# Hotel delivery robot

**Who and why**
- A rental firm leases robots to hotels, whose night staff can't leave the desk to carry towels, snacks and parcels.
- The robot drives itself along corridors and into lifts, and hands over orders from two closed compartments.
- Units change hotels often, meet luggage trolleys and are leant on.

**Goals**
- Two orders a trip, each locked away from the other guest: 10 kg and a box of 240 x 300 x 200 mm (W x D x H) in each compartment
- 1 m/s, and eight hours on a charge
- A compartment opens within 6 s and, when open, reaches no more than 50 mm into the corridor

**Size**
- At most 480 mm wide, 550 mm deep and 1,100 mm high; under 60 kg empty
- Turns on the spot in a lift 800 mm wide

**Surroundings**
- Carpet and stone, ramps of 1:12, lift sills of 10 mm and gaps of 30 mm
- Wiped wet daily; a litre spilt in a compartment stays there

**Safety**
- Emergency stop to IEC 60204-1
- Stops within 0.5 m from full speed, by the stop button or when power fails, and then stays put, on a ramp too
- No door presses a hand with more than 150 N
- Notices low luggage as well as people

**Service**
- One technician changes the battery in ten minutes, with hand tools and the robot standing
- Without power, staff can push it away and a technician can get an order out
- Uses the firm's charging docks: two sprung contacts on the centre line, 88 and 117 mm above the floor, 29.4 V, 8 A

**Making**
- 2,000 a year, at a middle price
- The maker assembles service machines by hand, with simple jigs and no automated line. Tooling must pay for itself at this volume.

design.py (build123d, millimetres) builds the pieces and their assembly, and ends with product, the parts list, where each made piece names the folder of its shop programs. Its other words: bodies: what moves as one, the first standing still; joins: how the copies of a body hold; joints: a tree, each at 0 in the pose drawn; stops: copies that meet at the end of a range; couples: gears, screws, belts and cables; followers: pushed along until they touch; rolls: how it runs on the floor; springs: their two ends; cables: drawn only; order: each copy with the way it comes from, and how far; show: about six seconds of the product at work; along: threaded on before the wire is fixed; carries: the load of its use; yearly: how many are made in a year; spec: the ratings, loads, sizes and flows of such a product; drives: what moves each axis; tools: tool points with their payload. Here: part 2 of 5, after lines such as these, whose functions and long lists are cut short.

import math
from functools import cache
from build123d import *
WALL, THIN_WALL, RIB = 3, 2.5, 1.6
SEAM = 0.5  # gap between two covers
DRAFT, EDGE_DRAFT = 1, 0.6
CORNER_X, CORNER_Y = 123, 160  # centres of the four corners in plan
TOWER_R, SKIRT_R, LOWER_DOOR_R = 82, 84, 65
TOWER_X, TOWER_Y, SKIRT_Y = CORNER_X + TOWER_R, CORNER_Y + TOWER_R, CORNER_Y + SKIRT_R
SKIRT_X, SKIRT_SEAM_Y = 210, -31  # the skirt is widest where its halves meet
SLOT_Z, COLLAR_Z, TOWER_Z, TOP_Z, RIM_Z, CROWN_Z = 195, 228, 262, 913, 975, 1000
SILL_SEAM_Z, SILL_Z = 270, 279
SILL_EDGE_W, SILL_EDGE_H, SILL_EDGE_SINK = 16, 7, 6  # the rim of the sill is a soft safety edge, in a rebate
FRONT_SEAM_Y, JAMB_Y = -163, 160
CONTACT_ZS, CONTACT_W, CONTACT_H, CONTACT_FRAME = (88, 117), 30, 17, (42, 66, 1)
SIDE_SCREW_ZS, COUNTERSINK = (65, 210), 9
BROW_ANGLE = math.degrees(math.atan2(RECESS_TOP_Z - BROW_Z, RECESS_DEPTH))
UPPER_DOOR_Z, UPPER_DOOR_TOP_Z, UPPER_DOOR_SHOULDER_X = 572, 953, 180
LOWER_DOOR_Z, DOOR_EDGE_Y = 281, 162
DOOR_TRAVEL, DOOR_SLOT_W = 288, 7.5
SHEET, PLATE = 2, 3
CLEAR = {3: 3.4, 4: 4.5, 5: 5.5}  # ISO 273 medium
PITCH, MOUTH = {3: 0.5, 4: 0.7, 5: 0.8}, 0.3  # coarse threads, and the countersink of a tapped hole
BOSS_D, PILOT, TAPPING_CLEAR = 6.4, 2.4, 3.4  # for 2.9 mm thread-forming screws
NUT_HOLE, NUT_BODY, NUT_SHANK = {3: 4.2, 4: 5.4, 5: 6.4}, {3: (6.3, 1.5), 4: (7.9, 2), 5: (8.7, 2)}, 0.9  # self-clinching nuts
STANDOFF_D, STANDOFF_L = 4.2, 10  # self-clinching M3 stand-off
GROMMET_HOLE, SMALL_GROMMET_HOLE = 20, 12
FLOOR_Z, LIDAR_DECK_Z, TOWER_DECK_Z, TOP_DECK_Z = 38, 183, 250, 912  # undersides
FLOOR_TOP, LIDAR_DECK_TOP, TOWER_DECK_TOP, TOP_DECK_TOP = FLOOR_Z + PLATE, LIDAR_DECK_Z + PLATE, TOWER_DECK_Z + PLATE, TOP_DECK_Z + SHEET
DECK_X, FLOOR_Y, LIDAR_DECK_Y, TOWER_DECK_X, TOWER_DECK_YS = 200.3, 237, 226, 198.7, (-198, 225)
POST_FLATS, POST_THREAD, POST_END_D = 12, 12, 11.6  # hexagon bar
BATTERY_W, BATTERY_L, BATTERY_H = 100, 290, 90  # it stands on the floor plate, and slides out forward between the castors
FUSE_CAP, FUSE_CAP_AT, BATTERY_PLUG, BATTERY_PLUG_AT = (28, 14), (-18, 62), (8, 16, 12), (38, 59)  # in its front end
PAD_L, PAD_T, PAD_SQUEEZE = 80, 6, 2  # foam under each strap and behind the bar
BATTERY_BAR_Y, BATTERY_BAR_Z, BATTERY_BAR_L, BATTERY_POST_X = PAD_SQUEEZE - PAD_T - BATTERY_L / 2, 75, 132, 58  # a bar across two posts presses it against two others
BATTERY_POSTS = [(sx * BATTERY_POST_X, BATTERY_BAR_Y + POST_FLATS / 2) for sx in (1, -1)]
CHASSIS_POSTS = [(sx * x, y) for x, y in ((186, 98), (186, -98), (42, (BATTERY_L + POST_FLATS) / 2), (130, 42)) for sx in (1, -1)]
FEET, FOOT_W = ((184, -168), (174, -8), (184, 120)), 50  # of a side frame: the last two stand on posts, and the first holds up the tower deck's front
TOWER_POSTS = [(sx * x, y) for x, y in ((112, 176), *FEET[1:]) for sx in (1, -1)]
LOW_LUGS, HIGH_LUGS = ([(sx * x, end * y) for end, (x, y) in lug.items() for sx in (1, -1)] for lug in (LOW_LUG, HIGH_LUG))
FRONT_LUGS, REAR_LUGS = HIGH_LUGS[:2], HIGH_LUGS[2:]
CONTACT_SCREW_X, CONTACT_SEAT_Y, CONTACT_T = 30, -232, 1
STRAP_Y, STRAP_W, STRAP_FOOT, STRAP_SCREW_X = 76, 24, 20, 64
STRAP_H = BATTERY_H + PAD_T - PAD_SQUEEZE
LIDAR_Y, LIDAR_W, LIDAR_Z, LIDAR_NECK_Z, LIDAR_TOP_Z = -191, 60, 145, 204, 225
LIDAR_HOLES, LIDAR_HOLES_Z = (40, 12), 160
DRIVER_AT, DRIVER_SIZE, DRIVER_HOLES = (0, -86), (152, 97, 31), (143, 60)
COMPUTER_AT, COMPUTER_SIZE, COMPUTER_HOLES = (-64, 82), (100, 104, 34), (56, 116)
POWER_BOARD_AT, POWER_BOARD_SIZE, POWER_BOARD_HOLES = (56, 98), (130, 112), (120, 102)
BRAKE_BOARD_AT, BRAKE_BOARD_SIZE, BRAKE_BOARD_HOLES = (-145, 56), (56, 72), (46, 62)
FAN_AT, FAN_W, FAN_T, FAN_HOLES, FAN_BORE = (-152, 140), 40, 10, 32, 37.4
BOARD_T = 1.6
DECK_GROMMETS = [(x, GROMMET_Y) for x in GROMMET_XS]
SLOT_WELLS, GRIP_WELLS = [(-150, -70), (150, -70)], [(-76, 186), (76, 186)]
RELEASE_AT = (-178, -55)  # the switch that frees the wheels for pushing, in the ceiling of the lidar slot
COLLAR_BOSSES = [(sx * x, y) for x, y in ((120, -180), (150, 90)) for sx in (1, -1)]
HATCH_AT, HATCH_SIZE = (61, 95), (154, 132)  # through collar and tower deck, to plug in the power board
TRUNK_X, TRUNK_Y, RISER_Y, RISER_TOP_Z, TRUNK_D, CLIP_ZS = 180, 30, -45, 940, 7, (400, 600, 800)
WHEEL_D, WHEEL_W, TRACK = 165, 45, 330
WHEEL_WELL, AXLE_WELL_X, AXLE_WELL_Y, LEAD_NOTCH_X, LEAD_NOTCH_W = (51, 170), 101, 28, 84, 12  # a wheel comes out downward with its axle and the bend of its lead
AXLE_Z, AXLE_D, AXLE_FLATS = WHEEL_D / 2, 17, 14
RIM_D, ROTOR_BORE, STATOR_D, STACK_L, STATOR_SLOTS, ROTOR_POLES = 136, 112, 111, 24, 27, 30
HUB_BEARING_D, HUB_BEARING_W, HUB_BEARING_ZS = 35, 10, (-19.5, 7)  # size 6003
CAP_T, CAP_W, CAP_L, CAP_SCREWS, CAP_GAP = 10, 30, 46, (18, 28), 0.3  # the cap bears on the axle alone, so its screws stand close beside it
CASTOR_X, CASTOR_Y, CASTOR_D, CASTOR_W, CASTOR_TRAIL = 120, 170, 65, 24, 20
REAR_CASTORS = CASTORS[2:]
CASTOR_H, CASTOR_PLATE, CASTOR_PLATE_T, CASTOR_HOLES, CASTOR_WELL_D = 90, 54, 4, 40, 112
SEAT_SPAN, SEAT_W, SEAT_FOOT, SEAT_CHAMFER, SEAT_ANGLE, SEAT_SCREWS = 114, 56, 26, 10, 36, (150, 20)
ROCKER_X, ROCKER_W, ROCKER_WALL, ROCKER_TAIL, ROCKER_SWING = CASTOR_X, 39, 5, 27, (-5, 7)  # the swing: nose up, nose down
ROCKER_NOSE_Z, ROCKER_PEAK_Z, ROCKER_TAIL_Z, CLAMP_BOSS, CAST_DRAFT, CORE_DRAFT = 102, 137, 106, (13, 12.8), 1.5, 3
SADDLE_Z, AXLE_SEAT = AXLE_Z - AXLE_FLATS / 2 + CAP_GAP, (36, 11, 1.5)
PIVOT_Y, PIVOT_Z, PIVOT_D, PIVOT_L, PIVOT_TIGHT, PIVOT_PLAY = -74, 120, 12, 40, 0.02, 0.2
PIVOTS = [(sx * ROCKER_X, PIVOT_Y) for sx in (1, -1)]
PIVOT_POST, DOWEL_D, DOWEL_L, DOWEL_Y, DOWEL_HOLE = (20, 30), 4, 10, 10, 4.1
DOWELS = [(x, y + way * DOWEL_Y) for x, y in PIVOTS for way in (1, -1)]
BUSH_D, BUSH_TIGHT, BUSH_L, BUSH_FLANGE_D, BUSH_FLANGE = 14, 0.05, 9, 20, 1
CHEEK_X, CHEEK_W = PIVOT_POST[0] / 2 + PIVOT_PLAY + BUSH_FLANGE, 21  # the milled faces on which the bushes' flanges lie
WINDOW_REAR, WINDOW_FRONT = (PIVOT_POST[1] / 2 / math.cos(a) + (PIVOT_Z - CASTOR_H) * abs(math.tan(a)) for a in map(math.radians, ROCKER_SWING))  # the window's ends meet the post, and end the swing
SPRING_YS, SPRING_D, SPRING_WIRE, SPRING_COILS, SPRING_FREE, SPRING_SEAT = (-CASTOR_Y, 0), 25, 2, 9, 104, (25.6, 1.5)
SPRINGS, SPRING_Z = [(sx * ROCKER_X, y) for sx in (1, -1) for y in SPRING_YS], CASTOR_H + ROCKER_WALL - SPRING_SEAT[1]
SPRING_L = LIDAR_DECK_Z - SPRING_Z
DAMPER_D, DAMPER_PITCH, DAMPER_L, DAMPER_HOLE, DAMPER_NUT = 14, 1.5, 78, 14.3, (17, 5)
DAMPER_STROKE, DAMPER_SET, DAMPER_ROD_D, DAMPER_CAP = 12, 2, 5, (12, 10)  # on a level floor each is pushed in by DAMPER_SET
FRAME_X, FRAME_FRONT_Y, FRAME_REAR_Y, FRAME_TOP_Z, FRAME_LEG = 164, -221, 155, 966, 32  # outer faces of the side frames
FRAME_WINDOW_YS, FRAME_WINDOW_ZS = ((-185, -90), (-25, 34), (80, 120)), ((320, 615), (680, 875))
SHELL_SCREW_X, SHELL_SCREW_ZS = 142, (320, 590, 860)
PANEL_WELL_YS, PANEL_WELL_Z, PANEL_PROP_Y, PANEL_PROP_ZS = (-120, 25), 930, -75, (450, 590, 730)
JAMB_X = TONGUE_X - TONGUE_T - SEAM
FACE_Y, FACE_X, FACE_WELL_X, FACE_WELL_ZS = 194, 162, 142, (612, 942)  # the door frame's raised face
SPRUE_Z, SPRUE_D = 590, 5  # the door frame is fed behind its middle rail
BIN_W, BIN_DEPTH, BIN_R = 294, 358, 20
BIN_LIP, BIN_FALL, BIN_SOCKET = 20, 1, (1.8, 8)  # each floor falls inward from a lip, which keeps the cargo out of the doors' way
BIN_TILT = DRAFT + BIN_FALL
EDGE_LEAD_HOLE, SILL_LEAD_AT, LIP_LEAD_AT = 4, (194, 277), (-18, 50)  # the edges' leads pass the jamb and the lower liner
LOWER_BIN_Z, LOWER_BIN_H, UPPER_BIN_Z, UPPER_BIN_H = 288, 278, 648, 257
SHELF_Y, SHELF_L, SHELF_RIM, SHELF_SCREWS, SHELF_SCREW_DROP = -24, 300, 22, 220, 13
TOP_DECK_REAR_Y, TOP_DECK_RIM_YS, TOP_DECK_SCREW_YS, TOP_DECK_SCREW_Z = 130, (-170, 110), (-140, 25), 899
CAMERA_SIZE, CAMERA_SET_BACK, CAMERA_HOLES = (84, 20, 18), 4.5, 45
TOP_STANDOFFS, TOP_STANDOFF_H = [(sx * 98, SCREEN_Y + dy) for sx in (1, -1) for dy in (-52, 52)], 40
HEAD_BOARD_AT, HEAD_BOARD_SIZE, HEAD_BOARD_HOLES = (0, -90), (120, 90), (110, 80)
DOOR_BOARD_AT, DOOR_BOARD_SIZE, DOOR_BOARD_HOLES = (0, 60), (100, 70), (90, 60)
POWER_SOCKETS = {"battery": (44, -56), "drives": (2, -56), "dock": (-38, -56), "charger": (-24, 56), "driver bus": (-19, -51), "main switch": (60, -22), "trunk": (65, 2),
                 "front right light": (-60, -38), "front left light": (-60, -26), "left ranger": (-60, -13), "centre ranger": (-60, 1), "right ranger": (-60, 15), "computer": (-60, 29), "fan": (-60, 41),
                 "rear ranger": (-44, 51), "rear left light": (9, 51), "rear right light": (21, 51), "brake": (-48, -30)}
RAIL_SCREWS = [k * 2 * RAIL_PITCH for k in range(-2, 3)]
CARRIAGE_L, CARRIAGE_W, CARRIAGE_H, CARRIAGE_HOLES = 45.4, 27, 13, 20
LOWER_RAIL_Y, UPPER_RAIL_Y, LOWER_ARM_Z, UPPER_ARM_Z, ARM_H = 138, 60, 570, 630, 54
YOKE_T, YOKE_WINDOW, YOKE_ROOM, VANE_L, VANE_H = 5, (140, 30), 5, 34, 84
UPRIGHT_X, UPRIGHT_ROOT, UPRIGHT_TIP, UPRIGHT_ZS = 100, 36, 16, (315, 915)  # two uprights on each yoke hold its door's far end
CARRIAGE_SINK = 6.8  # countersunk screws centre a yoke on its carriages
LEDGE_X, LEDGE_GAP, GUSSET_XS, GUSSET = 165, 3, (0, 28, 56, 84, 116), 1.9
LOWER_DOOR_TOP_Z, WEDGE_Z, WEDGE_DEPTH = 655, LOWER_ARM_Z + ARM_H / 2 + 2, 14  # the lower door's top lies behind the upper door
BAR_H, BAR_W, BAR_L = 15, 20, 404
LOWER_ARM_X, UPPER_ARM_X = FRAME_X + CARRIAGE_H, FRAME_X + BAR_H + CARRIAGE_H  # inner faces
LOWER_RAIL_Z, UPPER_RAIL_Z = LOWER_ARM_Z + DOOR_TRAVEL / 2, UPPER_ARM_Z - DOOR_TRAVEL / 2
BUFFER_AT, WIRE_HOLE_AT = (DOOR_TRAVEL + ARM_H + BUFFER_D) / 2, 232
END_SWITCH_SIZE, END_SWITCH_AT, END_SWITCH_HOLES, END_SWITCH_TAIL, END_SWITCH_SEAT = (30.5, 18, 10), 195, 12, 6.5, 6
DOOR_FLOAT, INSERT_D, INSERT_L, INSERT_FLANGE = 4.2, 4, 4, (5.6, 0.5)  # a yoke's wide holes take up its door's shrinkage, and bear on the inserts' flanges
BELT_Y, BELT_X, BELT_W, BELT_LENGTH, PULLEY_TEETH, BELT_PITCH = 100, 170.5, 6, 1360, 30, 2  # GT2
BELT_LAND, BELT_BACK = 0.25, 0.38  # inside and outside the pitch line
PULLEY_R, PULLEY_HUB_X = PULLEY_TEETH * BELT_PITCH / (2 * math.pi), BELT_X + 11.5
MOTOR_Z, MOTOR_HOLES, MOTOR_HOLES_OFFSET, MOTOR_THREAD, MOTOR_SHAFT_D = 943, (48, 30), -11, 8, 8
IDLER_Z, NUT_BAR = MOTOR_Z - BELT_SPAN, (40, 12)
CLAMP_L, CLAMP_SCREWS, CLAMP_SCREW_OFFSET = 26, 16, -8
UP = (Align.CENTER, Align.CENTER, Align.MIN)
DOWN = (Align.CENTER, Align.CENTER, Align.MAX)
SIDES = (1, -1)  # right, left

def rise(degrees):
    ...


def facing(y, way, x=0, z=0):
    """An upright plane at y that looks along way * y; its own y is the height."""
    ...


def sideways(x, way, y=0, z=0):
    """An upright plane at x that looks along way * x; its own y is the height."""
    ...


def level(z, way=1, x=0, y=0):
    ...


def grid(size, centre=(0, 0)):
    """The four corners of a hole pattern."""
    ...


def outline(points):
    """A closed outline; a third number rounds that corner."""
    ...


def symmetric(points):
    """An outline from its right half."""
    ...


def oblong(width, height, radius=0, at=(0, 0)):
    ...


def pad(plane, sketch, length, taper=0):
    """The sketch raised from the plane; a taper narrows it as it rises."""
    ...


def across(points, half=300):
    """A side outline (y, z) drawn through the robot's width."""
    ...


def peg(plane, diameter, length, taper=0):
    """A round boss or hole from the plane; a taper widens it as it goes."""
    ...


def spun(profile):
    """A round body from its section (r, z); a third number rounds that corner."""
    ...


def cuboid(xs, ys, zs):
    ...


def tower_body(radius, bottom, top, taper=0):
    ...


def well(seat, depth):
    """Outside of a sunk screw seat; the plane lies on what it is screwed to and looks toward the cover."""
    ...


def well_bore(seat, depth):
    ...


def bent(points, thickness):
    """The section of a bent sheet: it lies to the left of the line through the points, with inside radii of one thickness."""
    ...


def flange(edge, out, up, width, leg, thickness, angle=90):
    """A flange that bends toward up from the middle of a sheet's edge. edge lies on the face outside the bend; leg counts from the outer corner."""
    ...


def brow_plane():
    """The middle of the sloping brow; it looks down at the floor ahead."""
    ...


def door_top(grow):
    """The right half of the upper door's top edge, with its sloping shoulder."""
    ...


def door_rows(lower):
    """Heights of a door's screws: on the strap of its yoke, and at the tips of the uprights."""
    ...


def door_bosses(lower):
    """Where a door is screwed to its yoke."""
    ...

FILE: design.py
def door(radius, limits, lower):
    low, high, (near, far) = limits[0][1], limits[-1][1], door_rows(lower)
    inner, edges = CORNER_Y + radius - WALL, [(low, 1)] if lower else [(low, 1), (high, -1)]
    ledge_y = (FACE_Y if lower else CORNER_Y + LOWER_DOOR_R) + LEDGE_GAP
    back, reach = facing(inner, -1), inner - ledge_y
    with BuildPart() as leaf:
        add(tower_body(radius, low - 10, high + 10))
        add(tower_body(radius - WALL, low - 10, high + 10), mode=Mode.SUBTRACT)
        # Each edge that leads in the open is a blunt, stiff ledge, as broad as what it passes allows
        for edge, _ in edges:
            add(pad(back, oblong(2 * LEDGE_X, 2 * WALL, 0, (0, edge)), reach, EDGE_DRAFT) & tower_body(radius - WALL / 2, low - 10, high + 10))
        add(pad(facing(CORNER_Y + radius + 1, -1), symmetric(limits), CORNER_Y + radius + 1 - DOOR_EDGE_Y, EDGE_DRAFT), mode=Mode.INTERSECT)
        for x in sorted({side * x for x in GUSSET_XS for side in SIDES}):  # gussets, whose slopes push back what leans on the door
            for edge, way in edges:
                ramp = across([(ledge_y, edge), (ledge_y, edge + way * WALL), (inner, edge + way * (WALL + reach)), (inner, edge)])
                add(pad(back, oblong(GUSSET, reach + 4, 0, (x, edge + way * (WALL + reach / 2))), reach, EDGE_DRAFT) & ramp)
            if lower:  # wedges rise ahead of the yoke, and push back cargo that overhangs the upper lip
                wedge = across([(inner - WEDGE_DEPTH, WEDGE_Z), (inner - WEDGE_DEPTH, WEDGE_Z + WALL), (inner, high - 1), (inner, WEDGE_Z)])
                add(pad(back, oblong(GUSSET, high - WEDGE_Z, 0, (x, (high + WEDGE_Z) / 2)), WEDGE_DEPTH, EDGE_DRAFT) & wedge)
        for x in (-70, 70):  # ribs
            add(pad(back, oblong(RIB, abs(far - near) + 10, 0, (x, (near + far) / 2)), 4.5, DRAFT))
        for z in (near, (near + far) / 2, far):
            add(pad(back, oblong(2 * CORNER_X - 2, RIB, 0, (0, z)), 4, DRAFT))
        for seat in door_bosses(lower):  # for heat-set inserts
            top, height = seat.offset(INSERT_FLANGE[1]), YOKE_ROOM - INSERT_FLANGE[1]
            add(peg(top, 2 * INSERT_D, height + 1, DRAFT))
            add(peg(top, INSERT_D, height), mode=Mode.SUBTRACT)
    return leaf.part


def make_upper_door():
    return door(TOWER_R, [(TOWER_X + 10, UPPER_DOOR_Z), *door_top(0)], False)


def make_lower_door():
    return door(LOWER_DOOR_R, [(TOWER_X, LOWER_DOOR_Z), (TOWER_X, LOWER_DOOR_TOP_Z)], True)


def under_sill(drop, front):
    """All that lies so far under the sill's top, which falls a little toward the rear."""
    return across([(front, SILL_SEAM_Z - 30), (260, SILL_SEAM_Z - 30), (260, SILL_Z - drop - 0.2), (front, SILL_Z - drop + 0.9)])


@cache
def door_frame_body(inset):
    """The raised face round both compartments, and the sill under the doors with the rebate for its edge."""
    foot, run = SILL_SEAM_Z - 30, FACE_Y - JAMB_Y + WALL + 1
    face = oblong(2 * (FACE_X - inset), FRAME_TOP_Z - 4 - inset - foot, 10 - inset, (0, (FRAME_TOP_Z - 4 - inset + foot) / 2))
    with BuildPart() as body:
        add(tower_body(TOWER_R - SILL_EDGE_W - inset, foot, SILL_Z + 5) & under_sill(inset, JAMB_Y - WALL - 1 if inset else JAMB_Y + 1))
        if not inset:
            add(tower_body(TOWER_R, foot, SILL_Z + 5) & under_sill(SILL_EDGE_SINK, JAMB_Y + 1))
        add(pad(facing(JAMB_Y - WALL - 1, 1), face, run - inset, 4))
    return body.part


def face_well_seats():
    return [facing(FRAME_REAR_Y, 1, side * FACE_WELL_X, z) for side in SIDES for z in FACE_WELL_ZS]


BINS = ((LOWER_BIN_Z, LOWER_BIN_H), (UPPER_BIN_Z, UPPER_BIN_H))


@cache
def make_door_frame():
    low = SILL_SEAM_Z + 0.1
    with BuildPart() as frame:
        add(door_frame_body(0))
        add(cuboid((-JAMB_X, JAMB_X), (JAMB_Y - WALL, JAMB_Y), (low - 5, FRAME_TOP_Z)))
        add(cuboid((-JAMB_X, JAMB_X), (JAMB_Y, JAMB_Y + 2), (low - 5, SILL_Z + 0.9)))
        add(door_frame_body(WALL), mode=Mode.SUBTRACT)
        add(across([(JAMB_Y - WALL, low), (260, low + (260 - JAMB_Y) * rise(EDGE_DRAFT)), (260, RIM_Z), (JAMB_Y - WALL, RIM_Z)]), mode=Mode.INTERSECT)
        with BuildSketch(facing(JAMB_Y - WALL - 1, 1)):  # slots for the arms, long enough for the vanes to pass; the side panels close the outer pair
            vane = (VANE_H - ARM_H) / 2
            for arm_x, middle, more in ((LOWER_ARM_X, LOWER_RAIL_Z - vane / 2, 0), (UPPER_ARM_X, UPPER_RAIL_Z + vane / 2, DOOR_SLOT_W)):
                with Locations((0, middle)), GridLocations(2 * arm_x + YOKE_T + more, 0, 2, 1):
                    RectangleRounded(DOOR_SLOT_W + more, DOOR_TRAVEL + ARM_H + vane + 6, 2)
        extrude(amount=WALL + 2, mode=Mode.SUBTRACT)
        for bottom, height in BINS:  # the mouth of each compartment, and behind it the socket for its liner
            add(pad(facing(FACE_Y - WALL, 1, 0, bottom + (height + BIN_LIP) / 2), oblong(BIN_W, height - BIN_LIP, BIN_R), WALL + 1), mode=Mode.SUBTRACT)
            back, (rim, depth) = facing(FACE_Y - WALL, -1, 0, bottom + height / 2), BIN_SOCKET
            inner, outer = (oblong(BIN_W + 2 * grow, height + 2 * grow, BIN_R + grow) for grow in (WALL + SEAM, WALL + SEAM + rim))
            add(pad(back, outer, depth, DRAFT) - pad(back, inner, depth, -BIN_TILT))
        for seat in face_well_seats():
            add(well(seat, FACE_Y - FRAME_REAR_Y - 1))
            add(well_bore(seat, 40), mode=Mode.SUBTRACT)
        add(peg(facing(JAMB_Y - WALL, 1, *SILL_LEAD_AT), EDGE_LEAD_HOLE, WALL + 2, DRAFT), mode=Mode.SUBTRACT)
        add(peg(facing(FACE_Y - WALL, -1, 0, SPRUE_Z), SPRUE_D, FACE_Y - WALL - FRAME_REAR_Y, -DRAFT))  # the sprue, clipped level with the wells
    return frame.part


def before_mouth():
    """All that lies before a liner's mouth, which is cut on the slant so that it stands upright in the tilted liner."""
    return across([(-100 * rise(BIN_TILT), -100), (200, -100), (200, 400), (400 * rise(BIN_TILT), 400)])


def bin_body(height, inset):
    """A compartment from its mouth back toward -y; the origin lies on its floor at the mouth."""
    grow, lead = WALL - inset, 12
    flare = grow + lead * rise(DRAFT)
    with BuildPart() as body:
        add(pad(facing(lead, -1), oblong(BIN_W + 2 * flare, height + 2 * flare, BIN_R + flare, (0, height / 2)), lead + BIN_DEPTH + grow, DRAFT))
        fillet(body.faces().sort_by(Axis.Y)[0].edges(), 8 + grow)
    return body.part


def cargo_bin(height):
    with BuildPart() as liner:
        add(bin_body(height, 0))
        add([bin_body(height, WALL), before_mouth()], mode=Mode.SUBTRACT)
    return liner.part


def make_lower_liner(drilled=True):
    with BuildPart() as liner:
        add(cargo_bin(LOWER_BIN_H))
        if drilled:  # above the lip, so that a spill stays inside
            add(peg(sideways(WALL - BIN_W / 2, -1, *LIP_LEAD_AT), EDGE_LEAD_HOLE, 3 * WALL), mode=Mode.SUBTRACT)
    return liner.part


def make_upper_liner():
    return cargo_bin(UPPER_BIN_H)


# ======== Chassis ========

def seat_place(x, y):
    """A rear castor's seat lies across its corner of the floor plate."""
    return Location((x, y, FLOOR_TOP), (0, 0, -SEAT_ANGLE if x * y > 0 else SEAT_ANGLE))


SEAT_FEET = [tuple((seat_place(*castor) * Pos(x, y)).position)[:2] for castor in REAR_CASTORS for x, y in grid(SEAT_SCREWS)]
STRAP_SCREWS, POST_SCREWS = grid((2 * STRAP_SCREW_X, 2 * STRAP_Y)), PIVOTS + CHASSIS_POSTS + BATTERY_POSTS
BASE_BOARD_SCREWS = grid(POWER_BOARD_HOLES, POWER_BOARD_AT) + grid(BRAKE_BOARD_HOLES, BRAKE_BOARD_AT)
TOP_BOARD_SCREWS = grid(HEAD_BOARD_HOLES, HEAD_BOARD_AT) + grid(DOOR_BOARD_HOLES, DOOR_BOARD_AT)


def holes(places, diameter):
    """A sketch of like holes."""
    with BuildSketch() as pattern:
        with Locations(*places):
            Circle(diameter / 2)
    return pattern.sketch


def tapped_hole(mouth, size, depth):
    """A blind thread with its countersink, and the tap drill three pitches deeper."""
    r, core, end = size / 2, (size - PITCH[size]) / 2, depth + 3 * PITCH[size]
    return mouth.location * spun([(0, 0), (r + MOUTH, 0), (r, -MOUTH), (r, -depth), (core, -depth), (core, -end), (0, -end - core * rise(20))])


def nut_holes(seats, size, thickness):
    """A nut's seat lies on the face that it is pressed into, and looks away from the sheet."""
    return [peg(seat.offset(-thickness), NUT_HOLE[size], thickness) for seat in seats]


def tab_nuts(screw_z):
    return [sideways(side * (DECK_X + PLATE), -side, 0, screw_z) for side in SIDES]


def skirt_tabs(z, width, y, screw_z):
    """A tab bent up on each side of a deck, for the skirt's side screw."""
    return [flange((side * DECK_X, y, z), (side, 0, 0), (0, 0, 1), width, screw_z + 8 - z, PLATE) - hole for side, hole in zip(SIDES, nut_holes(tab_nuts(screw_z), 4, PLATE))]


def make_floor_plate():
    inner, outer, back, horn = CASTOR_X - CASTOR_WELL_D / 2, CASTOR_X + CASTOR_WELL_D / 2, CASTOR_WELL_D / 2 + 11 - CASTOR_Y, -CASTOR_Y - 20
    open_well = [(inner, -SKIRT_Y), (inner, back, 52), (outer, back, 52), (outer, horn, 6), (SKIRT_X, horn), (SKIRT_X, -SKIRT_Y)]
    with BuildPart() as plate:
        with BuildSketch(level(FLOOR_Z)):
            RectangleRounded(2 * DECK_X, 2 * FLOOR_Y, FLOOR_Y - CORNER_Y)
            with GridLocations(TRACK - 1, 0, 2, 1):
                RectangleRounded(*WHEEL_WELL, 8, mode=Mode.SUBTRACT)
            with GridLocations(AXLE_WELL_X + TRACK / 2, 0, 2, 1):
                RectangleRounded(TRACK / 2 - AXLE_WELL_X, 2 * AXLE_WELL_Y, 2, mode=Mode.SUBTRACT)
            with GridLocations(2 * AXLE_WELL_X, 0, 2, 1):
                SlotOverall(2 * (AXLE_WELL_X - LEAD_NOTCH_X), LEAD_NOTCH_W, mode=Mode.SUBTRACT)
            add(holes(REAR_CASTORS, CASTOR_WELL_D), mode=Mode.SUBTRACT)
            for side in SIDES:  # the front castors swing with their rockers, so their wells are open
                add(outline([(side * x, *rest) for x, *rest in open_well]), mode=Mode.SUBTRACT)
            add(holes(POST_SCREWS, CLEAR[5]), mode=Mode.SUBTRACT)
            add(holes(DOWELS, DOWEL_HOLE), mode=Mode.SUBTRACT)
            add(holes(SEAT_FEET + STRAP_SCREWS, NUT_HOLE[5]), mode=Mode.SUBTRACT)
            add(holes(LOW_LUGS, NUT_HOLE[4]), mode=Mode.SUBTRACT)
        extrude(amount=PLATE)
        add(skirt_tabs(FLOOR_Z, 75, -22.5, SIDE_SCREW_ZS[0]))
    return plate.part


def make_battery_bar():
    with BuildPart() as bar:
        with BuildSketch():
            RectangleRounded(BATTERY_BAR_L, STRAP_W, 4)
            with GridLocations(2 * BATTERY_POST_X, 0, 2, 1):
                SlotCenterToCenter(1.5, CLEAR[5], mode=Mode.SUBTRACT)
        extrude(amount=PLATE)
    return bar.part


def hat(span, height, foot, thickness):
    """The section of a bent bridge: span and height are inside sizes."""
    half = [(span / 2, height), (span / 2, 0), (span / 2 + thickness + foot, 0)]
    return bent([(-x, z) for x, z in half[::-1]] + half, thickness)


def make_castor_seat():
    end, half = SEAT_SPAN / 2 + PLATE + SEAT_FOOT, SEAT_W / 2
    with BuildPart() as seat:
        add(pad(facing(half, -1), hat(SEAT_SPAN, CASTOR_H - FLOOR_TOP, SEAT_FOOT, PLATE), SEAT_W))
        chamfer([e for e in seat.edges().filter_by(Axis.Z) if abs(e.center().X) > end - 1], SEAT_CHAMFER)
        with BuildSketch():
            add(holes(grid(SEAT_SCREWS), CLEAR[5]))
            add(holes(grid((CASTOR_HOLES, CASTOR_HOLES)), NUT_HOLE[5]))
        extrude(amount=CASTOR_H, mode=Mode.SUBTRACT)
    return seat.part


def make_battery_strap():
    with BuildPart() as strap:
        add(pad(facing(STRAP_W / 2, -1), hat(BATTERY_W + 0.6, STRAP_H, STRAP_FOOT, SHEET), STRAP_W))
        with GridLocations(2 * STRAP_SCREW_X, 0, 2, 1):
            Hole(CLEAR[5] / 2)
    return strap.part


CASTOR_ON_ROCKER = Location((0, -CASTOR_Y, 0), (0, 0, 45))
ROCKER_THREADS = {CASTOR_H: [tuple((CASTOR_ON_ROCKER * Pos(x, y)).position)[:2] for x, y in grid((CASTOR_HOLES, CASTOR_HOLES))], SADDLE_Z: grid(CAP_SCREWS)}  # M5, by the height of their mouths


def cored(sketch, floor):
    """A pocket of the rocker, open upward."""
    with BuildPart() as core:
        add(pad(level(floor), sketch, ROCKER_PEAK_Z - floor, -CAST_DRAFT))
        fillet(core.faces().sort_by(Axis.Z)[0].edges(), 1.5)
    return core.part


def rocker_pockets():
    """Behind the window, before it, over the castor and beside its rear screw."""
    inside, floor, rib = ROCKER_W - 2 * ROCKER_WALL - 1, CASTOR_H + ROCKER_WALL, ROCKER_WALL + 0.5
    spans = [(PIVOT_Y + WINDOW_REAR + rib, ROCKER_TAIL - ROCKER_WALL), (CASTOR_HOLES / math.sqrt(2) + 6 - CASTOR_Y, PIVOT_Y - WINDOW_FRONT - rib)]
    rounds = [holes([(0, -CASTOR_Y)], CASTOR_PLATE - 2 * ROCKER_WALL)] + [holes([(side * 11.5, 26.5 - CASTOR_Y)], 6) for side in SIDES]
    return [cored(shape, floor) for shape in [oblong(inside, end - start, 4, (0, (start + end) / 2)) for start, end in spans] + rounds]


def rocker_window():
    """The pivot post passes through it; the cheeks at its sides have stock for the mill."""
    wide, narrow, cheek = ROCKER_W / 2 - ROCKER_WALL - 0.5, CHEEK_X - 1.4, CHEEK_W / 2
    half = [(wide, -WINDOW_FRONT, 2), (wide, -cheek, 1.5), (narrow, -cheek, 2.5), (narrow, cheek, 2.5), (wide, cheek, 1.5), (wide, WINDOW_REAR, 2)]
    return pad(level(CASTOR_H, 1, 0, PIVOT_Y), symmetric(half), ROCKER_PEAK_Z - CASTOR_H, -CAST_DRAFT)


def rocker_holes(tapped):
    """For the castor's and the axle cap's screws: cored from above, then drilled and tapped."""
    mouths = [level(z, 1, x, y) for z, places in ROCKER_THREADS.items() for x, y in places]
    return [peg(mouth, 5, 22) if tapped else peg(mouth, 2.8, 22, CAST_DRAFT) for mouth in mouths]


def make_rocker(machined=True):
    # a die-cast tray, alike on both sides; the origin lies on the floor under the axle
    half, corner = ROCKER_W / 2, CASTOR_PLATE / math.sqrt(2)
    side = [(half, ROCKER_TAIL, 6), (half, corner - half - CASTOR_Y, 10), (corner, -CASTOR_Y, 7)]
    ridge = [(-220, ROCKER_NOSE_Z), (corner - CASTOR_Y - 4, ROCKER_NOSE_Z, 20), (PIVOT_Y, ROCKER_PEAK_Z, 25), (ROCKER_TAIL + 1, ROCKER_TAIL_Z), (ROCKER_TAIL + 1, 0), (-220, 0)]
    with BuildPart() as rocker:
        add(pad(level(CASTOR_H), outline(side + [(0, -CASTOR_Y - corner, 7)] + [(-x, y, r) for x, y, r in side[::-1]]), ROCKER_PEAK_Z - CASTOR_H, CAST_DRAFT))
        add(across(ridge), mode=Mode.INTERSECT)
        for x, y in ROCKER_THREADS[SADDLE_Z]:  # the axle lies between these bosses
            add(pad(level(CASTOR_H, -1, x, y), oblong(*CLAMP_BOSS, 3), CASTOR_H - SADDLE_Z, CORE_DRAFT))
        fillet([e for e in rocker.edges() if abs(e.center().Z - CASTOR_H) < 0.01 and abs(e.center().X) < half - 3 and abs(e.center().Y) < ROCKER_TAIL - 2], 1)
        add(pad(level(CASTOR_H, -1), oblong(*AXLE_SEAT[:2], 2), AXLE_SEAT[2], CORE_DRAFT))  # milled down to bear on the axle's upper flat
        add([*rocker_pockets(), rocker_window()], mode=Mode.SUBTRACT)
        for y in SPRING_YS:  # a seat for each spring, in which its damper bears too
            add(peg(level(SPRING_Z, 1, 0, y), SPRING_SEAT[0], ROCKER_WALL, 2 * CORE_DRAFT), mode=Mode.SUBTRACT)
        add(rocker_holes(machined), mode=Mode.SUBTRACT)
        if machined:
            with Locations((0, 0, AXLE_Z + AXLE_FLATS / 2)):  # takes the axle's flats from below
                Box(ROCKER_W, AXLE_D + 0.1, AXLE_D, align=DOWN, mode=Mode.SUBTRACT)
            add(pad(level(CASTOR_H, 1, 0, PIVOT_Y), oblong(2 * CHEEK_X, CHEEK_W + 1), ROCKER_PEAK_Z), mode=Mode.SUBTRACT)
            add(peg(sideways(-half, 1, PIVOT_Y, PIVOT_Z), BUSH_D, ROCKER_W), mode=Mode.SUBTRACT)  # H7 for the bushes
    return rocker.part


def make_axle_cap():
    with BuildPart() as cap:
        Box(CAP_W, CAP_L, CAP_T, align=UP)
        with Locations(*grid(CAP_SCREWS)):
            Hole(CLEAR[5] / 2)
    return cap.part


CHASSIS_POST_L, TOWER_POST_L = LIDAR_DECK_Z - FLOOR_TOP, TOWER_DECK_Z - LIDAR_DECK_TOP


def make_pivot_post():
    # pin and dowels are pressed in; the dowels keep the wheel in line
    with BuildPart() as bar:
        Box(*PIVOT_POST, CHASSIS_POST_L, align=UP)
        add([tapped_hole(end, 5, POST_THREAD) for end in (level(0, -1), level(CHASSIS_POST_L))], mode=Mode.SUBTRACT)
        add([peg(level(0, 1, 0, way * DOWEL_Y), DOWEL_D - PIVOT_TIGHT, DOWEL_L) for way in SIDES], mode=Mode.SUBTRACT)
        add(peg(sideways(-PIVOT_POST[0] / 2, 1, 0, PIVOT_Z - FLOOR_TOP), PIVOT_D - PIVOT_TIGHT, PIVOT_POST[0]), mode=Mode.SUBTRACT)
    return bar.part


def post(length):
    """Hexagon bar, so that a spanner holds it; chamfered and tapped M5 at both ends."""
    end, c = POST_END_D / 2, 2
    with BuildPart() as bar:
        with BuildSketch():
            RegularPolygon(POST_FLATS / 2, 6, major_radius=False)
        extrude(amount=length)
        add(spun([(0, 0), (end, 0), (end + c, c), (end + c, length - c), (end, length), (0, length)]), mode=Mode.INTERSECT)
        add([tapped_hole(face, 5, POST_THREAD) for face in (level(0, -1), level(length))], mode=Mode.SUBTRACT)
    return bar.part


def make_chassis_post():
    return post(CHASSIS_POST_L)


def make_battery_post():
    # tapped across its flats for the battery bar
    with BuildPart() as bar:
        add(post(CHASSIS_POST_L))
        add(peg(facing(-POST_FLATS / 2, 1, 0, BATTERY_BAR_Z - FLOOR_TOP), 5, POST_FLATS), mode=Mode.SUBTRACT)
    return bar.part


def make_tower_post():
    return post(TOWER_POST_L)


LIDAR_BACK_Y = LIDAR_Y + LIDAR_W / 2


def lidar_screw_seats():
    return [facing(LIDAR_BACK_Y + PLATE, 1, x, z) for x, z in grid(LIDAR_HOLES, (0, LIDAR_HOLES_Z))]


def make_lidar_deck():
    notch_y = LIDAR_BACK_Y + 2 * PLATE
    with BuildPart() as deck:
        with BuildSketch(level(LIDAR_DECK_Z)):
            add(symmetric([(LIDAR_W / 2 + 4, notch_y, 2), (LIDAR_W / 2 + 4, -LIDAR_DECK_Y, 3), (DECK_X, -LIDAR_DECK_Y, 70), (DECK_X, LIDAR_DECK_Y, 70)]))
            add(holes(POST_SCREWS + TOWER_POSTS, CLEAR[5]), mode=Mode.SUBTRACT)
            add(holes(SPRINGS, DAMPER_HOLE), mode=Mode.SUBTRACT)
            add(holes(DECK_GROMMETS, GROMMET_HOLE), mode=Mode.SUBTRACT)
            add(holes([FAN_AT], FAN_BORE - 3), mode=Mode.SUBTRACT)
            add(holes(FRONT_LUGS + REAR_LUGS + SLOT_WELLS + GRIP_WELLS + grid(DRIVER_HOLES, DRIVER_AT) + grid(COMPUTER_HOLES, COMPUTER_AT), NUT_HOLE[4]), mode=Mode.SUBTRACT)
            add(holes(grid((FAN_HOLES, FAN_HOLES), FAN_AT), NUT_HOLE[3]), mode=Mode.SUBTRACT)
            add(holes(BASE_BOARD_SCREWS, STANDOFF_D), mode=Mode.SUBTRACT)
        extrude(amount=PLATE)
        add(skirt_tabs(LIDAR_DECK_Z, 30, 0, SIDE_SCREW_ZS[1]))
        add(flange((0, notch_y, LIDAR_DECK_TOP), (0, -1, 0), (0, 0, -1), LIDAR_W - 6, LIDAR_DECK_TOP - LIDAR_Z - 2, PLATE))
        add([peg(seat.offset(-PLATE), CLEAR[3], PLATE) for seat in lidar_screw_seats()], mode=Mode.SUBTRACT)
    return deck.part


FRAME_FEET = [(side * FEET[0][0], FEET[0][1]) for side in SIDES]
TRUNKS = [(side * TRUNK_X, TRUNK_Y) for side in SIDES]


def make_tower_deck():
    front, rear = TOWER_DECK_YS
    with BuildPart() as deck:
        with BuildSketch(level(TOWER_DECK_Z)):
            add(symmetric([(TOWER_DECK_X, front, 25), (TOWER_DECK_X, rear, 65)]))
            add(holes(TOWER_POSTS, CLEAR[5]), mode=Mode.SUBTRACT)
            add(holes(COLLAR_BOSSES, TAPPING_CLEAR), mode=Mode.SUBTRACT)
            add(holes(FRAME_FEET, NUT_HOLE[5]), mode=Mode.SUBTRACT)
            add(holes(TRUNKS + [RELEASE_AT], GROMMET_HOLE), mode=Mode.SUBTRACT)
            add(oblong(*HATCH_SIZE, 6, HATCH_AT), mode=Mode.SUBTRACT)
        extrude(amount=PLATE)
    return deck.part

def make_charging_contact():
    # its feet lie on z = 0; the crown stands out through the skirt
    span = CONTACT_W - 2 - 2 * CONTACT_T
    with BuildPart() as contact:
        add(pad(facing(CONTACT_H / 2 - 1, -1), hat(span, SKIRT_Y + CONTACT_SEAT_Y, CONTACT_SCREW_X + 5 - span / 2 - CONTACT_T, CONTACT_T), CONTACT_H - 2))
        with GridLocations(2 * CONTACT_SCREW_X, 0, 2, 1):
            Hole(TAPPING_CLEAR / 2)
    return contact.part


# ======== Frame of the tower ========
# The right side drives the lower door and senses the upper one; the left side does the reverse.

def rail_place(side, lower, along=0, lift=0):
    """The seat of a rail: x runs up it, z stands out from the frame."""
    x, y, z = (FRAME_X, LOWER_RAIL_Y, LOWER_RAIL_Z) if lower else (FRAME_X + BAR_H, UPPER_RAIL_Y, UPPER_RAIL_Z)
    return Plane((side * (x + lift), y, z + along), (0, 0, 1), (side, 0, 0)).location


def drive_place(side, x, y=BELT_Y, z=MOTOR_Z):
    """On an axis of a door drive: x points to the rear, z stands out from the frame."""
    return Plane((side * x, y, z), (0, 1, 0), (side, 0, 0)).location


def shelf_place(bin_z):
    """The middle of a shelf's top; it falls with the floor of the liner that lies on it."""
    return Location((0, SHELF_Y, bin_z - WALL - (FACE_Y - WALL - SHELF_Y) * rise(BIN_FALL)), (BIN_FALL, 0, 0))


def beam_screws():
    """Where the shelves and the top deck are screwed to a side frame: (y, z)."""
    shelves = [(shelf_place(z) * Pos(0, dy * SHELF_SCREWS / 2, -SHELF_SCREW_DROP)).position for z in (LOWER_BIN_Z, UPPER_BIN_Z) for dy in (-1, 1)]
    return [(p.Y, p.Z) for p in shelves] + [(y, TOP_DECK_SCREW_Z) for y in TOP_DECK_SCREW_YS]


MOTOR_SCREWS = grid(MOTOR_HOLES, (BELT_Y + MOTOR_HOLES_OFFSET, MOTOR_Z))
WIRE_HOLES = {1: [(UPPER_RAIL_Y - 20, UPPER_RAIL_Z - END_SWITCH_AT + 14), (UPPER_RAIL_Y, UPPER_RAIL_Z + WIRE_HOLE_AT)], -1: [(LOWER_RAIL_Y, LOWER_RAIL_Z + end * WIRE_HOLE_AT) for end in (-1, 1)]}


def frame_nuts(side, size):
    """M3 for the rails and for the lower door's buffers or switches; M4 for the side panel and the door frame."""
    inside = lambda places: [sideways(side * (FRAME_X - SHEET), -side, y, z) for y, z in places]
    if size == 4:
        return inside([(y, PANEL_WELL_Z) for y in PANEL_WELL_YS]) + [facing(FRAME_REAR_Y - SHEET, -1, side * FACE_WELL_X, z) for z in FACE_WELL_ZS]
    ends = [(LOWER_RAIL_Y, LOWER_RAIL_Z + end * BUFFER_AT) for end in (-1, 1)] if side > 0 else grid((END_SWITCH_HOLES, 2 * END_SWITCH_AT), (LOWER_RAIL_Y, LOWER_RAIL_Z))
    return inside([(y, z + along) for y, z in ((LOWER_RAIL_Y, LOWER_RAIL_Z), (UPPER_RAIL_Y, UPPER_RAIL_Z)) for along in RAIL_SCREWS] + ends)


def side_frame(side):
    inner, bend = FRAME_X - SHEET, 2 * SHEET
    front, rear, low = FRAME_FRONT_Y + bend, FRAME_REAR_Y - bend, TOWER_DECK_TOP + bend
    web = Plane((side * inner, 0, 0), (0, 1, 0), (1, 0, 0))
    with BuildPart() as frame:
        with BuildSketch(web):
            add(outline([(front, low + 10), (front + 20, low + 10), (front + 24, low), (rear, low), (rear, FRAME_TOP_Z, 4), (front, FRAME_TOP_Z, 10)]))
            for ys in FRAME_WINDOW_YS:
                for zs in FRAME_WINDOW_ZS:
                    add(oblong(ys[1] - ys[0], zs[1] - zs[0], 10, (sum(ys) / 2, sum(zs) / 2)), mode=Mode.SUBTRACT)
            add(holes(beam_screws() + MOTOR_SCREWS, CLEAR[4]), mode=Mode.SUBTRACT)
            add(holes([(BELT_Y, MOTOR_Z)], 14), mode=Mode.SUBTRACT)
            add(holes([(RISER_Y, RISER_TOP_Z)], GROMMET_HOLE), mode=Mode.SUBTRACT)
            add(holes(WIRE_HOLES[side], SMALL_GROMMET_HOLE), mode=Mode.SUBTRACT)
            with Locations((BELT_Y, IDLER_Z + 1.5)):  # the idler slides down to tighten the belt
                SlotCenterToCenter(9, CLEAR[5], rotation=90, mode=Mode.SUBTRACT)
        extrude(amount=side * SHEET)
        for x, y in FEET:
            add(flange((side * inner, y, low), (0, 0, -1), (side, 0, 0), FOOT_W, FRAME_LEG, SHEET))
            add(peg(level(TOWER_DECK_TOP, 1, side * x, y), CLEAR[5], SHEET), mode=Mode.SUBTRACT)
        add(flange((side * FRAME_X, front, SHELL_SCREW_ZS[1]), (0, -1, 0), (-side, 0, 0), SHELL_SCREW_ZS[2] - SHELL_SCREW_ZS[0] + 80, FRAME_LEG, SHEET))
        add([peg(facing(FRAME_FRONT_Y, 1, side * SHELL_SCREW_X, z), TAPPING_CLEAR, SHEET) for z in SHELL_SCREW_ZS], mode=Mode.SUBTRACT)
        for z in FACE_WELL_ZS:
            add(flange((side * FRAME_X, rear, z), (0, 1, 0), (-side, 0, 0), 30, FRAME_LEG, SHEET))
        for size in (3, 4):
            add(nut_holes(frame_nuts(side, size), size, SHEET), mode=Mode.SUBTRACT)
    return frame.part


def make_right_side_frame():
    return side_frame(1)


def make_left_side_frame():
    return side_frame(-1)


def rim_nuts(ys, z):
    """On the insides of the rims of a shelf or the top deck."""
    return [sideways(side * (FRAME_X - 2 * SHEET), -side, y, z) for side in SIDES for y in ys]


SHELF_NUTS, TOP_DECK_NUTS = rim_nuts((-SHELF_SCREWS / 2, SHELF_SCREWS / 2), -SHELF_SCREW_DROP), rim_nuts(TOP_DECK_SCREW_YS, TOP_DECK_SCREW_Z)


def make_cargo_shelf():
    # its top lies on z = 0; the front rim stands up behind the liner's back, and stops it
    half_x, half_y = FRAME_X - 3 * SHEET, SHELF_L / 2 - 2 * SHEET
    with BuildPart() as shelf:
        with BuildSketch(level(-SHEET)):
            Rectangle(2 * half_x, 2 * half_y)
            with GridLocations(half_x - 10, 0, 2, 1):
                RectangleRounded(half_x - 50, 2 * half_y - 70, 15, mode=Mode.SUBTRACT)
        extrude(amount=SHEET)
        for way in SIDES:
            add(flange((way * half_x, 0, 0), (way, 0, 0), (0, 0, -1), 2 * half_y - 8, SHELF_RIM, SHEET))
            add(flange((0, way * half_y, -SHEET * (way < 0)), (0, way, 0), (0, 0, -way), 2 * half_x - 8, SHELF_RIM, SHEET))
        add(nut_holes(SHELF_NUTS, 4, SHEET), mode=Mode.SUBTRACT)
    return shelf.part


def camera_back():
    """The depth camera's back, on the top deck's sloping tab."""
    return brow_plane().offset(-CAMERA_SET_BACK - CAMERA_SIZE[2])


def camera_screw_seats():
    return [Plane(camera_back().location * Location((side * CAMERA_HOLES / 2, 0, -SHEET), (180, 0, 0))) for side in SIDES]


def make_top_deck():
    half_x, back = FRAME_X - 3 * SHEET, camera_back().origin
    slant = (back.Z - TOP_DECK_Z) / math.sin(math.radians(BROW_ANGLE))
    front = back.Y + slant * math.cos(math.radians(BROW_ANGLE)) + 2 * SHEET * rise(BROW_ANGLE / 2)
    with BuildPart() as deck:
        with BuildSketch(level(TOP_DECK_Z)):
            add(symmetric([(half_x, front, 6), (half_x, TOP_DECK_REAR_Y, 6)]))
            add(holes(TOP_BOARD_SCREWS, STANDOFF_D), mode=Mode.SUBTRACT)
            add(holes(TOP_STANDOFFS, CLEAR[4]), mode=Mode.SUBTRACT)
        extrude(amount=SHEET)
        for side in SIDES:
            add(flange((side * half_x, sum(TOP_DECK_RIM_YS) / 2, TOP_DECK_TOP), (side, 0, 0), (0, 0, -1), TOP_DECK_RIM_YS[1] - TOP_DECK_RIM_YS[0], SHELF_RIM, SHEET))
        add(nut_holes(TOP_DECK_NUTS, 4, SHEET), mode=Mode.SUBTRACT)
        add(flange((0, front, TOP_DECK_Z), (0, -1, 0), (0, 0, 1), CAMERA_SIZE[0] - 14, slant + CAMERA_SIZE[1] / 2, SHEET, BROW_ANGLE))
        add([peg(seat.offset(-SHEET), CLEAR[3], SHEET) for seat in camera_screw_seats()], mode=Mode.SUBTRACT)
    return deck.part


def make_rail_bar():
    # carries an upper rail clear of the lower door's arm; tapped at each end for a buffer or a switch
    with BuildPart() as bar:
        Box(BAR_L, BAR_W, BAR_H, align=DOWN)
        with Locations(*[(x, 0) for x in RAIL_SCREWS]):
            Hole(CLEAR[3] / 2)
        with GridLocations(2 * BUFFER_AT, 0, 2, 1):
            Hole(1.5)
        with GridLocations(2 * END_SWITCH_AT, END_SWITCH_HOLES, 2, 2):
            Hole(1.5)
    return bar.part


def make_idler_nut_bar():
    # too long to turn above the shelf, so that the belt is tightened from outside with one key
    with BuildPart() as bar:
        with BuildSketch():
            RectangleRounded(*NUT_BAR, 2)
            Circle(2.5, mode=Mode.SUBTRACT)
        extrude(amount=YOKE_T)
    return bar.part


CLAMP_Y = BELT_Y + PULLEY_R  # on the belt's rear run


def door_sizes(lower):
    """Inner face and height of a door's arms, the y of its rails, and the side that drives it."""
    return (LOWER_ARM_X, LOWER_ARM_Z, LOWER_RAIL_Y, 1) if lower else (UPPER_ARM_X, UPPER_ARM_Z, UPPER_RAIL_Y, -1)


def carriage_screw_seats(lower):
    x, z, y, _ = door_sizes(lower)
    return [sideways(side * (x + YOKE_T), side, u, v) for side in SIDES for u, v in grid((CARRIAGE_HOLES, CARRIAGE_HOLES), (y, z))]


def clamp_screw_seats(lower):
    x, z, _, side = door_sizes(lower)
    return [sideways(side * (x + YOKE_T), side, CLAMP_Y + CLAMP_SCREW_OFFSET, z + dz * CLAMP_SCREWS / 2) for dz in (-1, 1)]


def door_screw_seats(lower):
    return [facing(boss.origin.Y - YOKE_T, -1, boss.origin.X, boss.origin.Z) for boss in door_bosses(lower)]


def yoke(lower):
    """A strap behind the door, rolled round both corners; its ends reach the carriages through the jambs, and the undriven one is the vane for the end switches."""
    x, z, y, driven = door_sizes(lower)
    radius, back = x - CORNER_X, door_screw_seats(lower)[0].origin.Y
    ends = {side: y - VANE_L / 2 for side in SIDES}
    ends[driven] = min(ends[driven], CLAMP_Y + CLAMP_SCREW_OFFSET - 7)
    root, tip = z - driven * ARM_H / 2, door_rows(lower)[1] - driven * UPRIGHT_TIP / 2
    upright_shape = symmetric([(UPRIGHT_ROOT / 2, root), (UPRIGHT_TIP / 2, tip, 6)])
    with BuildPart() as strap:
        with BuildSketch(level(z - ARM_H / 2)):
            add(symmetric([(x + YOKE_T, 0), (x + YOKE_T, back + YOKE_T, radius + YOKE_T)]))
            add(symmetric([(x, -1), (x, back, radius)]), mode=Mode.SUBTRACT)
            for side in SIDES:
                add(oblong(20, 2 * ends[side], 0, (side * x, 0)), mode=Mode.SUBTRACT)
        extrude(amount=ARM_H)
        add(pad(sideways(-driven * x, -driven, y, z), oblong(VANE_L, VANE_H, 3), YOKE_T))
        add(pad(facing(back, 1, 0, z), oblong(*YOKE_WINDOW, 10), YOKE_T), mode=Mode.SUBTRACT)
        add([pad(facing(back, 1, side * UPRIGHT_X), upright_shape, YOKE_T) for side in SIDES])
        add([seat.location * spun([(0, 0), (CARRIAGE_SINK / 2, 0), (0, -CARRIAGE_SINK / 2)]) for seat in carriage_screw_seats(lower)], mode=Mode.SUBTRACT)
        add([peg(seat.offset(-YOKE_T), CLEAR[3], YOKE_T) for seat in carriage_screw_seats(lower) + clamp_screw_seats(lower)], mode=Mode.SUBTRACT)
        add([peg(seat.offset(-YOKE_T), DOOR_FLOAT, YOKE_T) for seat in door_screw_seats(lower)], mode=Mode.SUBTRACT)
    return strap.part


def make_lower_yoke():
    return yoke(True)


def make_upper_yoke():
    return yoke(False)


CLAMP_PLATE, CLAMP_DEPTH, CLAMP_TOOTH = 3, 10.5, 0.7


def make_belt_clamp():
    # its back lies on z = 0 and the belt runs along x; ten grooves take the belt's teeth
    jaw, groove = 2.4, BELT_LAND + CLAMP_TOOTH
    back = oblong(CLAMP_L, BELT_BACK + jaw - CLAMP_SCREW_OFFSET + 5, 2, (0, (-CLAMP_SCREW_OFFSET + 5 - BELT_BACK - jaw) / 2))
    with BuildPart() as clamp:
        add(pad(level(0, -1), back, CLAMP_PLATE))
        with BuildSketch(level(-CLAMP_PLATE)):
            add(oblong(CLAMP_L - 5, jaw, 0, (0, BELT_BACK + jaw / 2)))
            add(oblong(CLAMP_L - 5, jaw, 0, (0, -BELT_LAND - jaw / 2)))
            with Locations((0, -groove)):
                with GridLocations(BELT_PITCH, 0, 10, 1):
                    Trapezoid(1.4, CLAMP_TOOTH, 65, align=(Align.CENTER, Align.MAX), rotation=180, mode=Mode.SUBTRACT)
        extrude(amount=CLAMP_PLATE - CLAMP_DEPTH)
        add(pad(level(0, -1), back, CLAMP_DEPTH, DRAFT), mode=Mode.INTERSECT)
        for x in (-CLAMP_SCREWS / 2, CLAMP_SCREWS / 2):
            add(peg(level(-7, 1, x, CLAMP_SCREW_OFFSET), 2 * INSERT_D, 7 - CLAMP_PLATE, DRAFT))
            add(peg(level(-7, 1, x, CLAMP_SCREW_OFFSET), INSERT_D, 7), mode=Mode.SUBTRACT)
    return clamp.part


def bare_board(size, hole_pattern, pegs=()):
    with BuildPart() as board:
        with BuildSketch():
            RectangleRounded(*size, 3)
            add(holes(grid(hole_pattern), 3.2), mode=Mode.SUBTRACT)
            for place, diameter in pegs:
                add(holes([place], diameter), mode=Mode.SUBTRACT)
        extrude(amount=BOARD_T)
    return board.part


def make_power_board():
    x, y = POWER_SOCKETS["trunk"]
    return bare_board(POWER_BOARD_SIZE, POWER_BOARD_HOLES, [((x - 4.7, y), 3)])  # peg of the trunk's socket


def make_brake_board():
    return bare_board(BRAKE_BOARD_SIZE, BRAKE_BOARD_HOLES)


def make_door_board():
    return bare_board(DOOR_BOARD_SIZE, DOOR_BOARD_HOLES)


# ======== Bought units ========

def ring(outside, inside, low, high):
    return spun([(inside / 2, low), (outside / 2, low), (outside / 2, high), (inside / 2, high)])


# The hub motor: z points outward from the middle of the tyre
AXLE_SHOULDER = ROCKER_X + ROCKER_W / 2 - TRACK / 2
AXLE_END = AXLE_SHOULDER - 32


def make_hub_axle():
    with BuildPart() as axle:
        add(peg(level(AXLE_END), AXLE_D, HUB_BEARING_ZS[1] + HUB_BEARING_W - AXLE_END))
        chamfer(axle.edges().filter_by(GeomType.CIRCLE), 0.5)
        for side in SIDES:
            add(cuboid((-10, 10), (side * AXLE_FLATS / 2, side * 10), (AXLE_END, AXLE_SHOULDER)), mode=Mode.SUBTRACT)
        add(peg(level(AXLE_END), 8, -AXLE_END), mode=Mode.SUBTRACT)  # for the lead
    return axle.part


@cache
def make_hub_stator():
    half, bore = STACK_L / 2, AXLE_D / 2
    with BuildPart() as stator:
        add(spun([(bore, -9.5), (11, -9.5), (11, -3), (34, -3), (34, -half), (STATOR_D / 2, -half), (STATOR_D / 2, half), (34, half), (34, 3), (11, 3), (11, 7), (bore, 7)]))
        with BuildSketch(level(-half)):
            with PolarLocations(0, STATOR_SLOTS):
                Polygon((40, -2), (53, -3.4), (54, -1), (57, -1), (57, 1), (54, 1), (53, 3.4), (40, 2), align=None)
        extrude(amount=STACK_L, mode=Mode.SUBTRACT)
    return stator.part


def make_hub_windings():
    with BuildPart() as windings:
        add(spun([(40.5, -16, 3), (52.5, -16, 3), (52.5, 16, 3), (40.5, 16, 3)]))
        add(make_hub_stator(), mode=Mode.SUBTRACT)
    return windings.part


def make_hub_encoder():
    with BuildPart() as board:
        add(ring(62, 26, -3 - BOARD_T, -3))
        with Locations((0, 0, -3 - BOARD_T)), PolarLocations(20, 4):  # three Hall sensors and the angle chip
            Box(4, 4, 1, align=DOWN)
    return board.part


def make_hub_magnets():
    with BuildPart() as rotor:
        add(ring(RIM_D - 10, ROTOR_BORE, -STACK_L / 2, STACK_L / 2))
        with PolarLocations(ROTOR_BORE / 2, ROTOR_POLES):
            Box(6, 1.5, STACK_L, mode=Mode.SUBTRACT)
    return rotor.part


def make_hub_drum():
    half, rim, seat, low = WHEEL_W / 2, RIM_D / 2, HUB_BEARING_D / 2, HUB_BEARING_ZS[1]
    return spun([(0, half), (rim, half), (rim, 3 - half), (rim - 5, 3 - half), (rim - 5, half - 4), (seat + 4.5, half - 4), (seat + 4.5, low), (seat, low), (seat, low + HUB_BEARING_W), (seat - 2.5, low + HUB_BEARING_W), (seat - 2.5, half - 4), (0, half - 4)])


def make_hub_cover():
    half, seat, low = WHEEL_W / 2, HUB_BEARING_D / 2, HUB_BEARING_ZS[0]
    return spun([(seat - 2.5, -half), (RIM_D / 2, -half), (RIM_D / 2, low), (seat + 4.5, low), (seat + 4.5, -6), (seat, -6), (seat, low), (seat - 2.5, low)])


def make_hub_seal():
    half, low = WHEEL_W / 2, HUB_BEARING_ZS[0] - 0.3
    return spun([(AXLE_D / 2 + 0.05, low - 1), (11, -half), (HUB_BEARING_D / 2 - 2.5, -half), (HUB_BEARING_D / 2 - 2.5, low), (AXLE_D / 2 + 0.05, low)])


def make_hub_bearing_inner():
    return ring(22.8, AXLE_D, 0, HUB_BEARING_W)


def make_hub_bearing_outer():
    return ring(HUB_BEARING_D, 23, 0, HUB_BEARING_W)


def make_hub_tyre():
    half, radius = WHEEL_W / 2, WHEEL_D / 2
    with BuildPart() as tyre:
        add(spun([(RIM_D / 2, -half), (radius, -half, 7), (radius, half, 7), (RIM_D / 2, half)]))
        for z in (-12, -5, 3, 10):
            add(ring(WHEEL_D + 2, WHEEL_D - 4, z, z + 2), mode=Mode.SUBTRACT)
    return tyre.part


# The castor: the origin lies on the floor under its swivel, and the wheel trails toward +y.
CASTOR_CROWN = CASTOR_H - 16


def make_castor_plate():
    under = CASTOR_H - CASTOR_PLATE_T
    with BuildPart() as plate:
        with BuildSketch(level(under)):
            RectangleRounded(CASTOR_PLATE, CASTOR_PLATE, 6)
            add(holes(grid((CASTOR_HOLES, CASTOR_HOLES)), CLEAR[5]), mode=Mode.SUBTRACT)
        extrude(amount=CASTOR_PLATE_T)
        add(spun([(0, under), (17, under), (21, under - 4.5), (5, under - 4.5), (5, CASTOR_CROWN - 0.1), (9, CASTOR_CROWN - 0.1), (7, CASTOR_CROWN - 2.5), (0, CASTOR_CROWN - 2.5)]))  # upper race and king pin
    return plate.part


def make_castor_fork():
    hub, top = CASTOR_W / 2 + 2, CASTOR_CROWN + 2.5
    with BuildPart() as fork:
        add(across([(-20, top), (-20, top - 8), (CASTOR_TRAIL - 6, CASTOR_D / 2 - 12, 8), (CASTOR_TRAIL + 12, CASTOR_D / 2 - 6, 8), (20, top)], hub + 2.5))
        add(cuboid((-hub, hub), (-40, 40), (0, CASTOR_CROWN)), mode=Mode.SUBTRACT)
        add(spun([(0, top), (22, top), (21, CASTOR_H - CASTOR_PLATE_T - 4.6), (0, CASTOR_H - CASTOR_PLATE_T - 4.6)]))  # lower race
        Hole(5.1)
        add(peg(sideways(-hub - 3, 1, CASTOR_TRAIL, CASTOR_D / 2), 8, 2 * hub + 6))
        for side in SIDES:
            with BuildSketch(sideways(side * (hub + 2.5), side, CASTOR_TRAIL, CASTOR_D / 2)):
                RegularPolygon(6.5, 6, major_radius=False)
            extrude(amount=4)
    return fork.part


def make_castor_wheel():
    half, radius = CASTOR_W / 2, CASTOR_D / 2
    side = [(4.1, half + 1.9), (10, half + 1.9), (10, half - 1), (12, half - 1), (13, 4), (23, 4), (24, half), (radius, half, 4)]
    return spun(side + [(r, -z, *round_) for r, z, *round_ in side[::-1]])


def make_pivot_bush():
    # sold oversize for a press fit in H7
    r, bore, c = (BUSH_D + BUSH_TIGHT) / 2, PIVOT_D / 2 + 0.03, BUSH_FLANGE - BUSH_L
    return spun([(bore, c), (r - 0.45, c), (r, c + 0.8), (r, 0), (BUSH_FLANGE_D / 2, 0), (BUSH_FLANGE_D / 2, BUSH_FLANGE), (bore + 0.3, BUSH_FLANGE), (bore, BUSH_FLANGE - 0.3)])


def make_rocker_spring():
    return ring(SPRING_D, SPRING_D - 2 * SPRING_WIRE, 0, SPRING_L)


def make_damper_body():
    with BuildPart() as body:
        Cylinder(DAMPER_D / 2, DAMPER_L, align=UP)
        chamfer(body.edges().filter_by(GeomType.CIRCLE), 0.8)
        Cylinder(DAMPER_ROD_D / 2 + 0.05, 3 * DAMPER_STROKE, align=UP, mode=Mode.SUBTRACT)
    return body.part


def make_damper_plunger():
    # the tip of its cap lies on z = 0
    (cap, height), rod = DAMPER_CAP, DAMPER_ROD_D / 2
    top = height + 2 * DAMPER_STROKE
    return spun([(0, 0), (cap / 2, 0, 4), (cap / 2, height), (rod, height), (rod, top), (0, top)])


def make_damper_nut():
    flats, height = DAMPER_NUT
    return hexagon(flats, DAMPER_D, height, height)


def make_battery_pad():
    return cuboid((-PAD_L / 2, PAD_L / 2), (-STRAP_W / 2 + 2, STRAP_W / 2 - 2), (-PAD_T, 0))


def make_battery():
    with BuildPart() as pack:
        Box(BATTERY_W, BATTERY_L, BATTERY_H, align=UP)
        fillet(pack.edges(), 4)
        with BuildSketch(facing(-BATTERY_L / 2, 1, *FUSE_CAP_AT)):  # finger groove round the cap of the main fuse
            RectangleRounded(FUSE_CAP[0] + 20, FUSE_CAP[1] + 4, 4)
            RectangleRounded(*FUSE_CAP, 2, mode=Mode.SUBTRACT)
        extrude(amount=6, mode=Mode.SUBTRACT)
        add(pad(facing(-BATTERY_L / 2, -1, *BATTERY_PLUG_AT), oblong(*BATTERY_PLUG[:2], 2), BATTERY_PLUG[2]))  # its socket with the plug in it
    return pack.part


def make_lidar_base():
    with BuildPart() as base:
        add(pad(level(0), oblong(LIDAR_W, LIDAR_W, 6), LIDAR_NECK_Z - LIDAR_Z))
        chamfer(base.faces().sort_by(Axis.Z)[-1].edges(), 2)
        add([peg(facing(LIDAR_W / 2, -1, x, z), 3, 7) for x, z in grid(LIDAR_HOLES, (0, LIDAR_HOLES_Z - LIDAR_Z))], mode=Mode.SUBTRACT)
    return base.part


def make_lidar_window():
    height = LIDAR_TOP_Z - LIDAR_NECK_Z
    return spun([(0, 0), (LIDAR_W / 2 - 4, 0), (LIDAR_W / 2 - 7, height, 3), (0, height)])
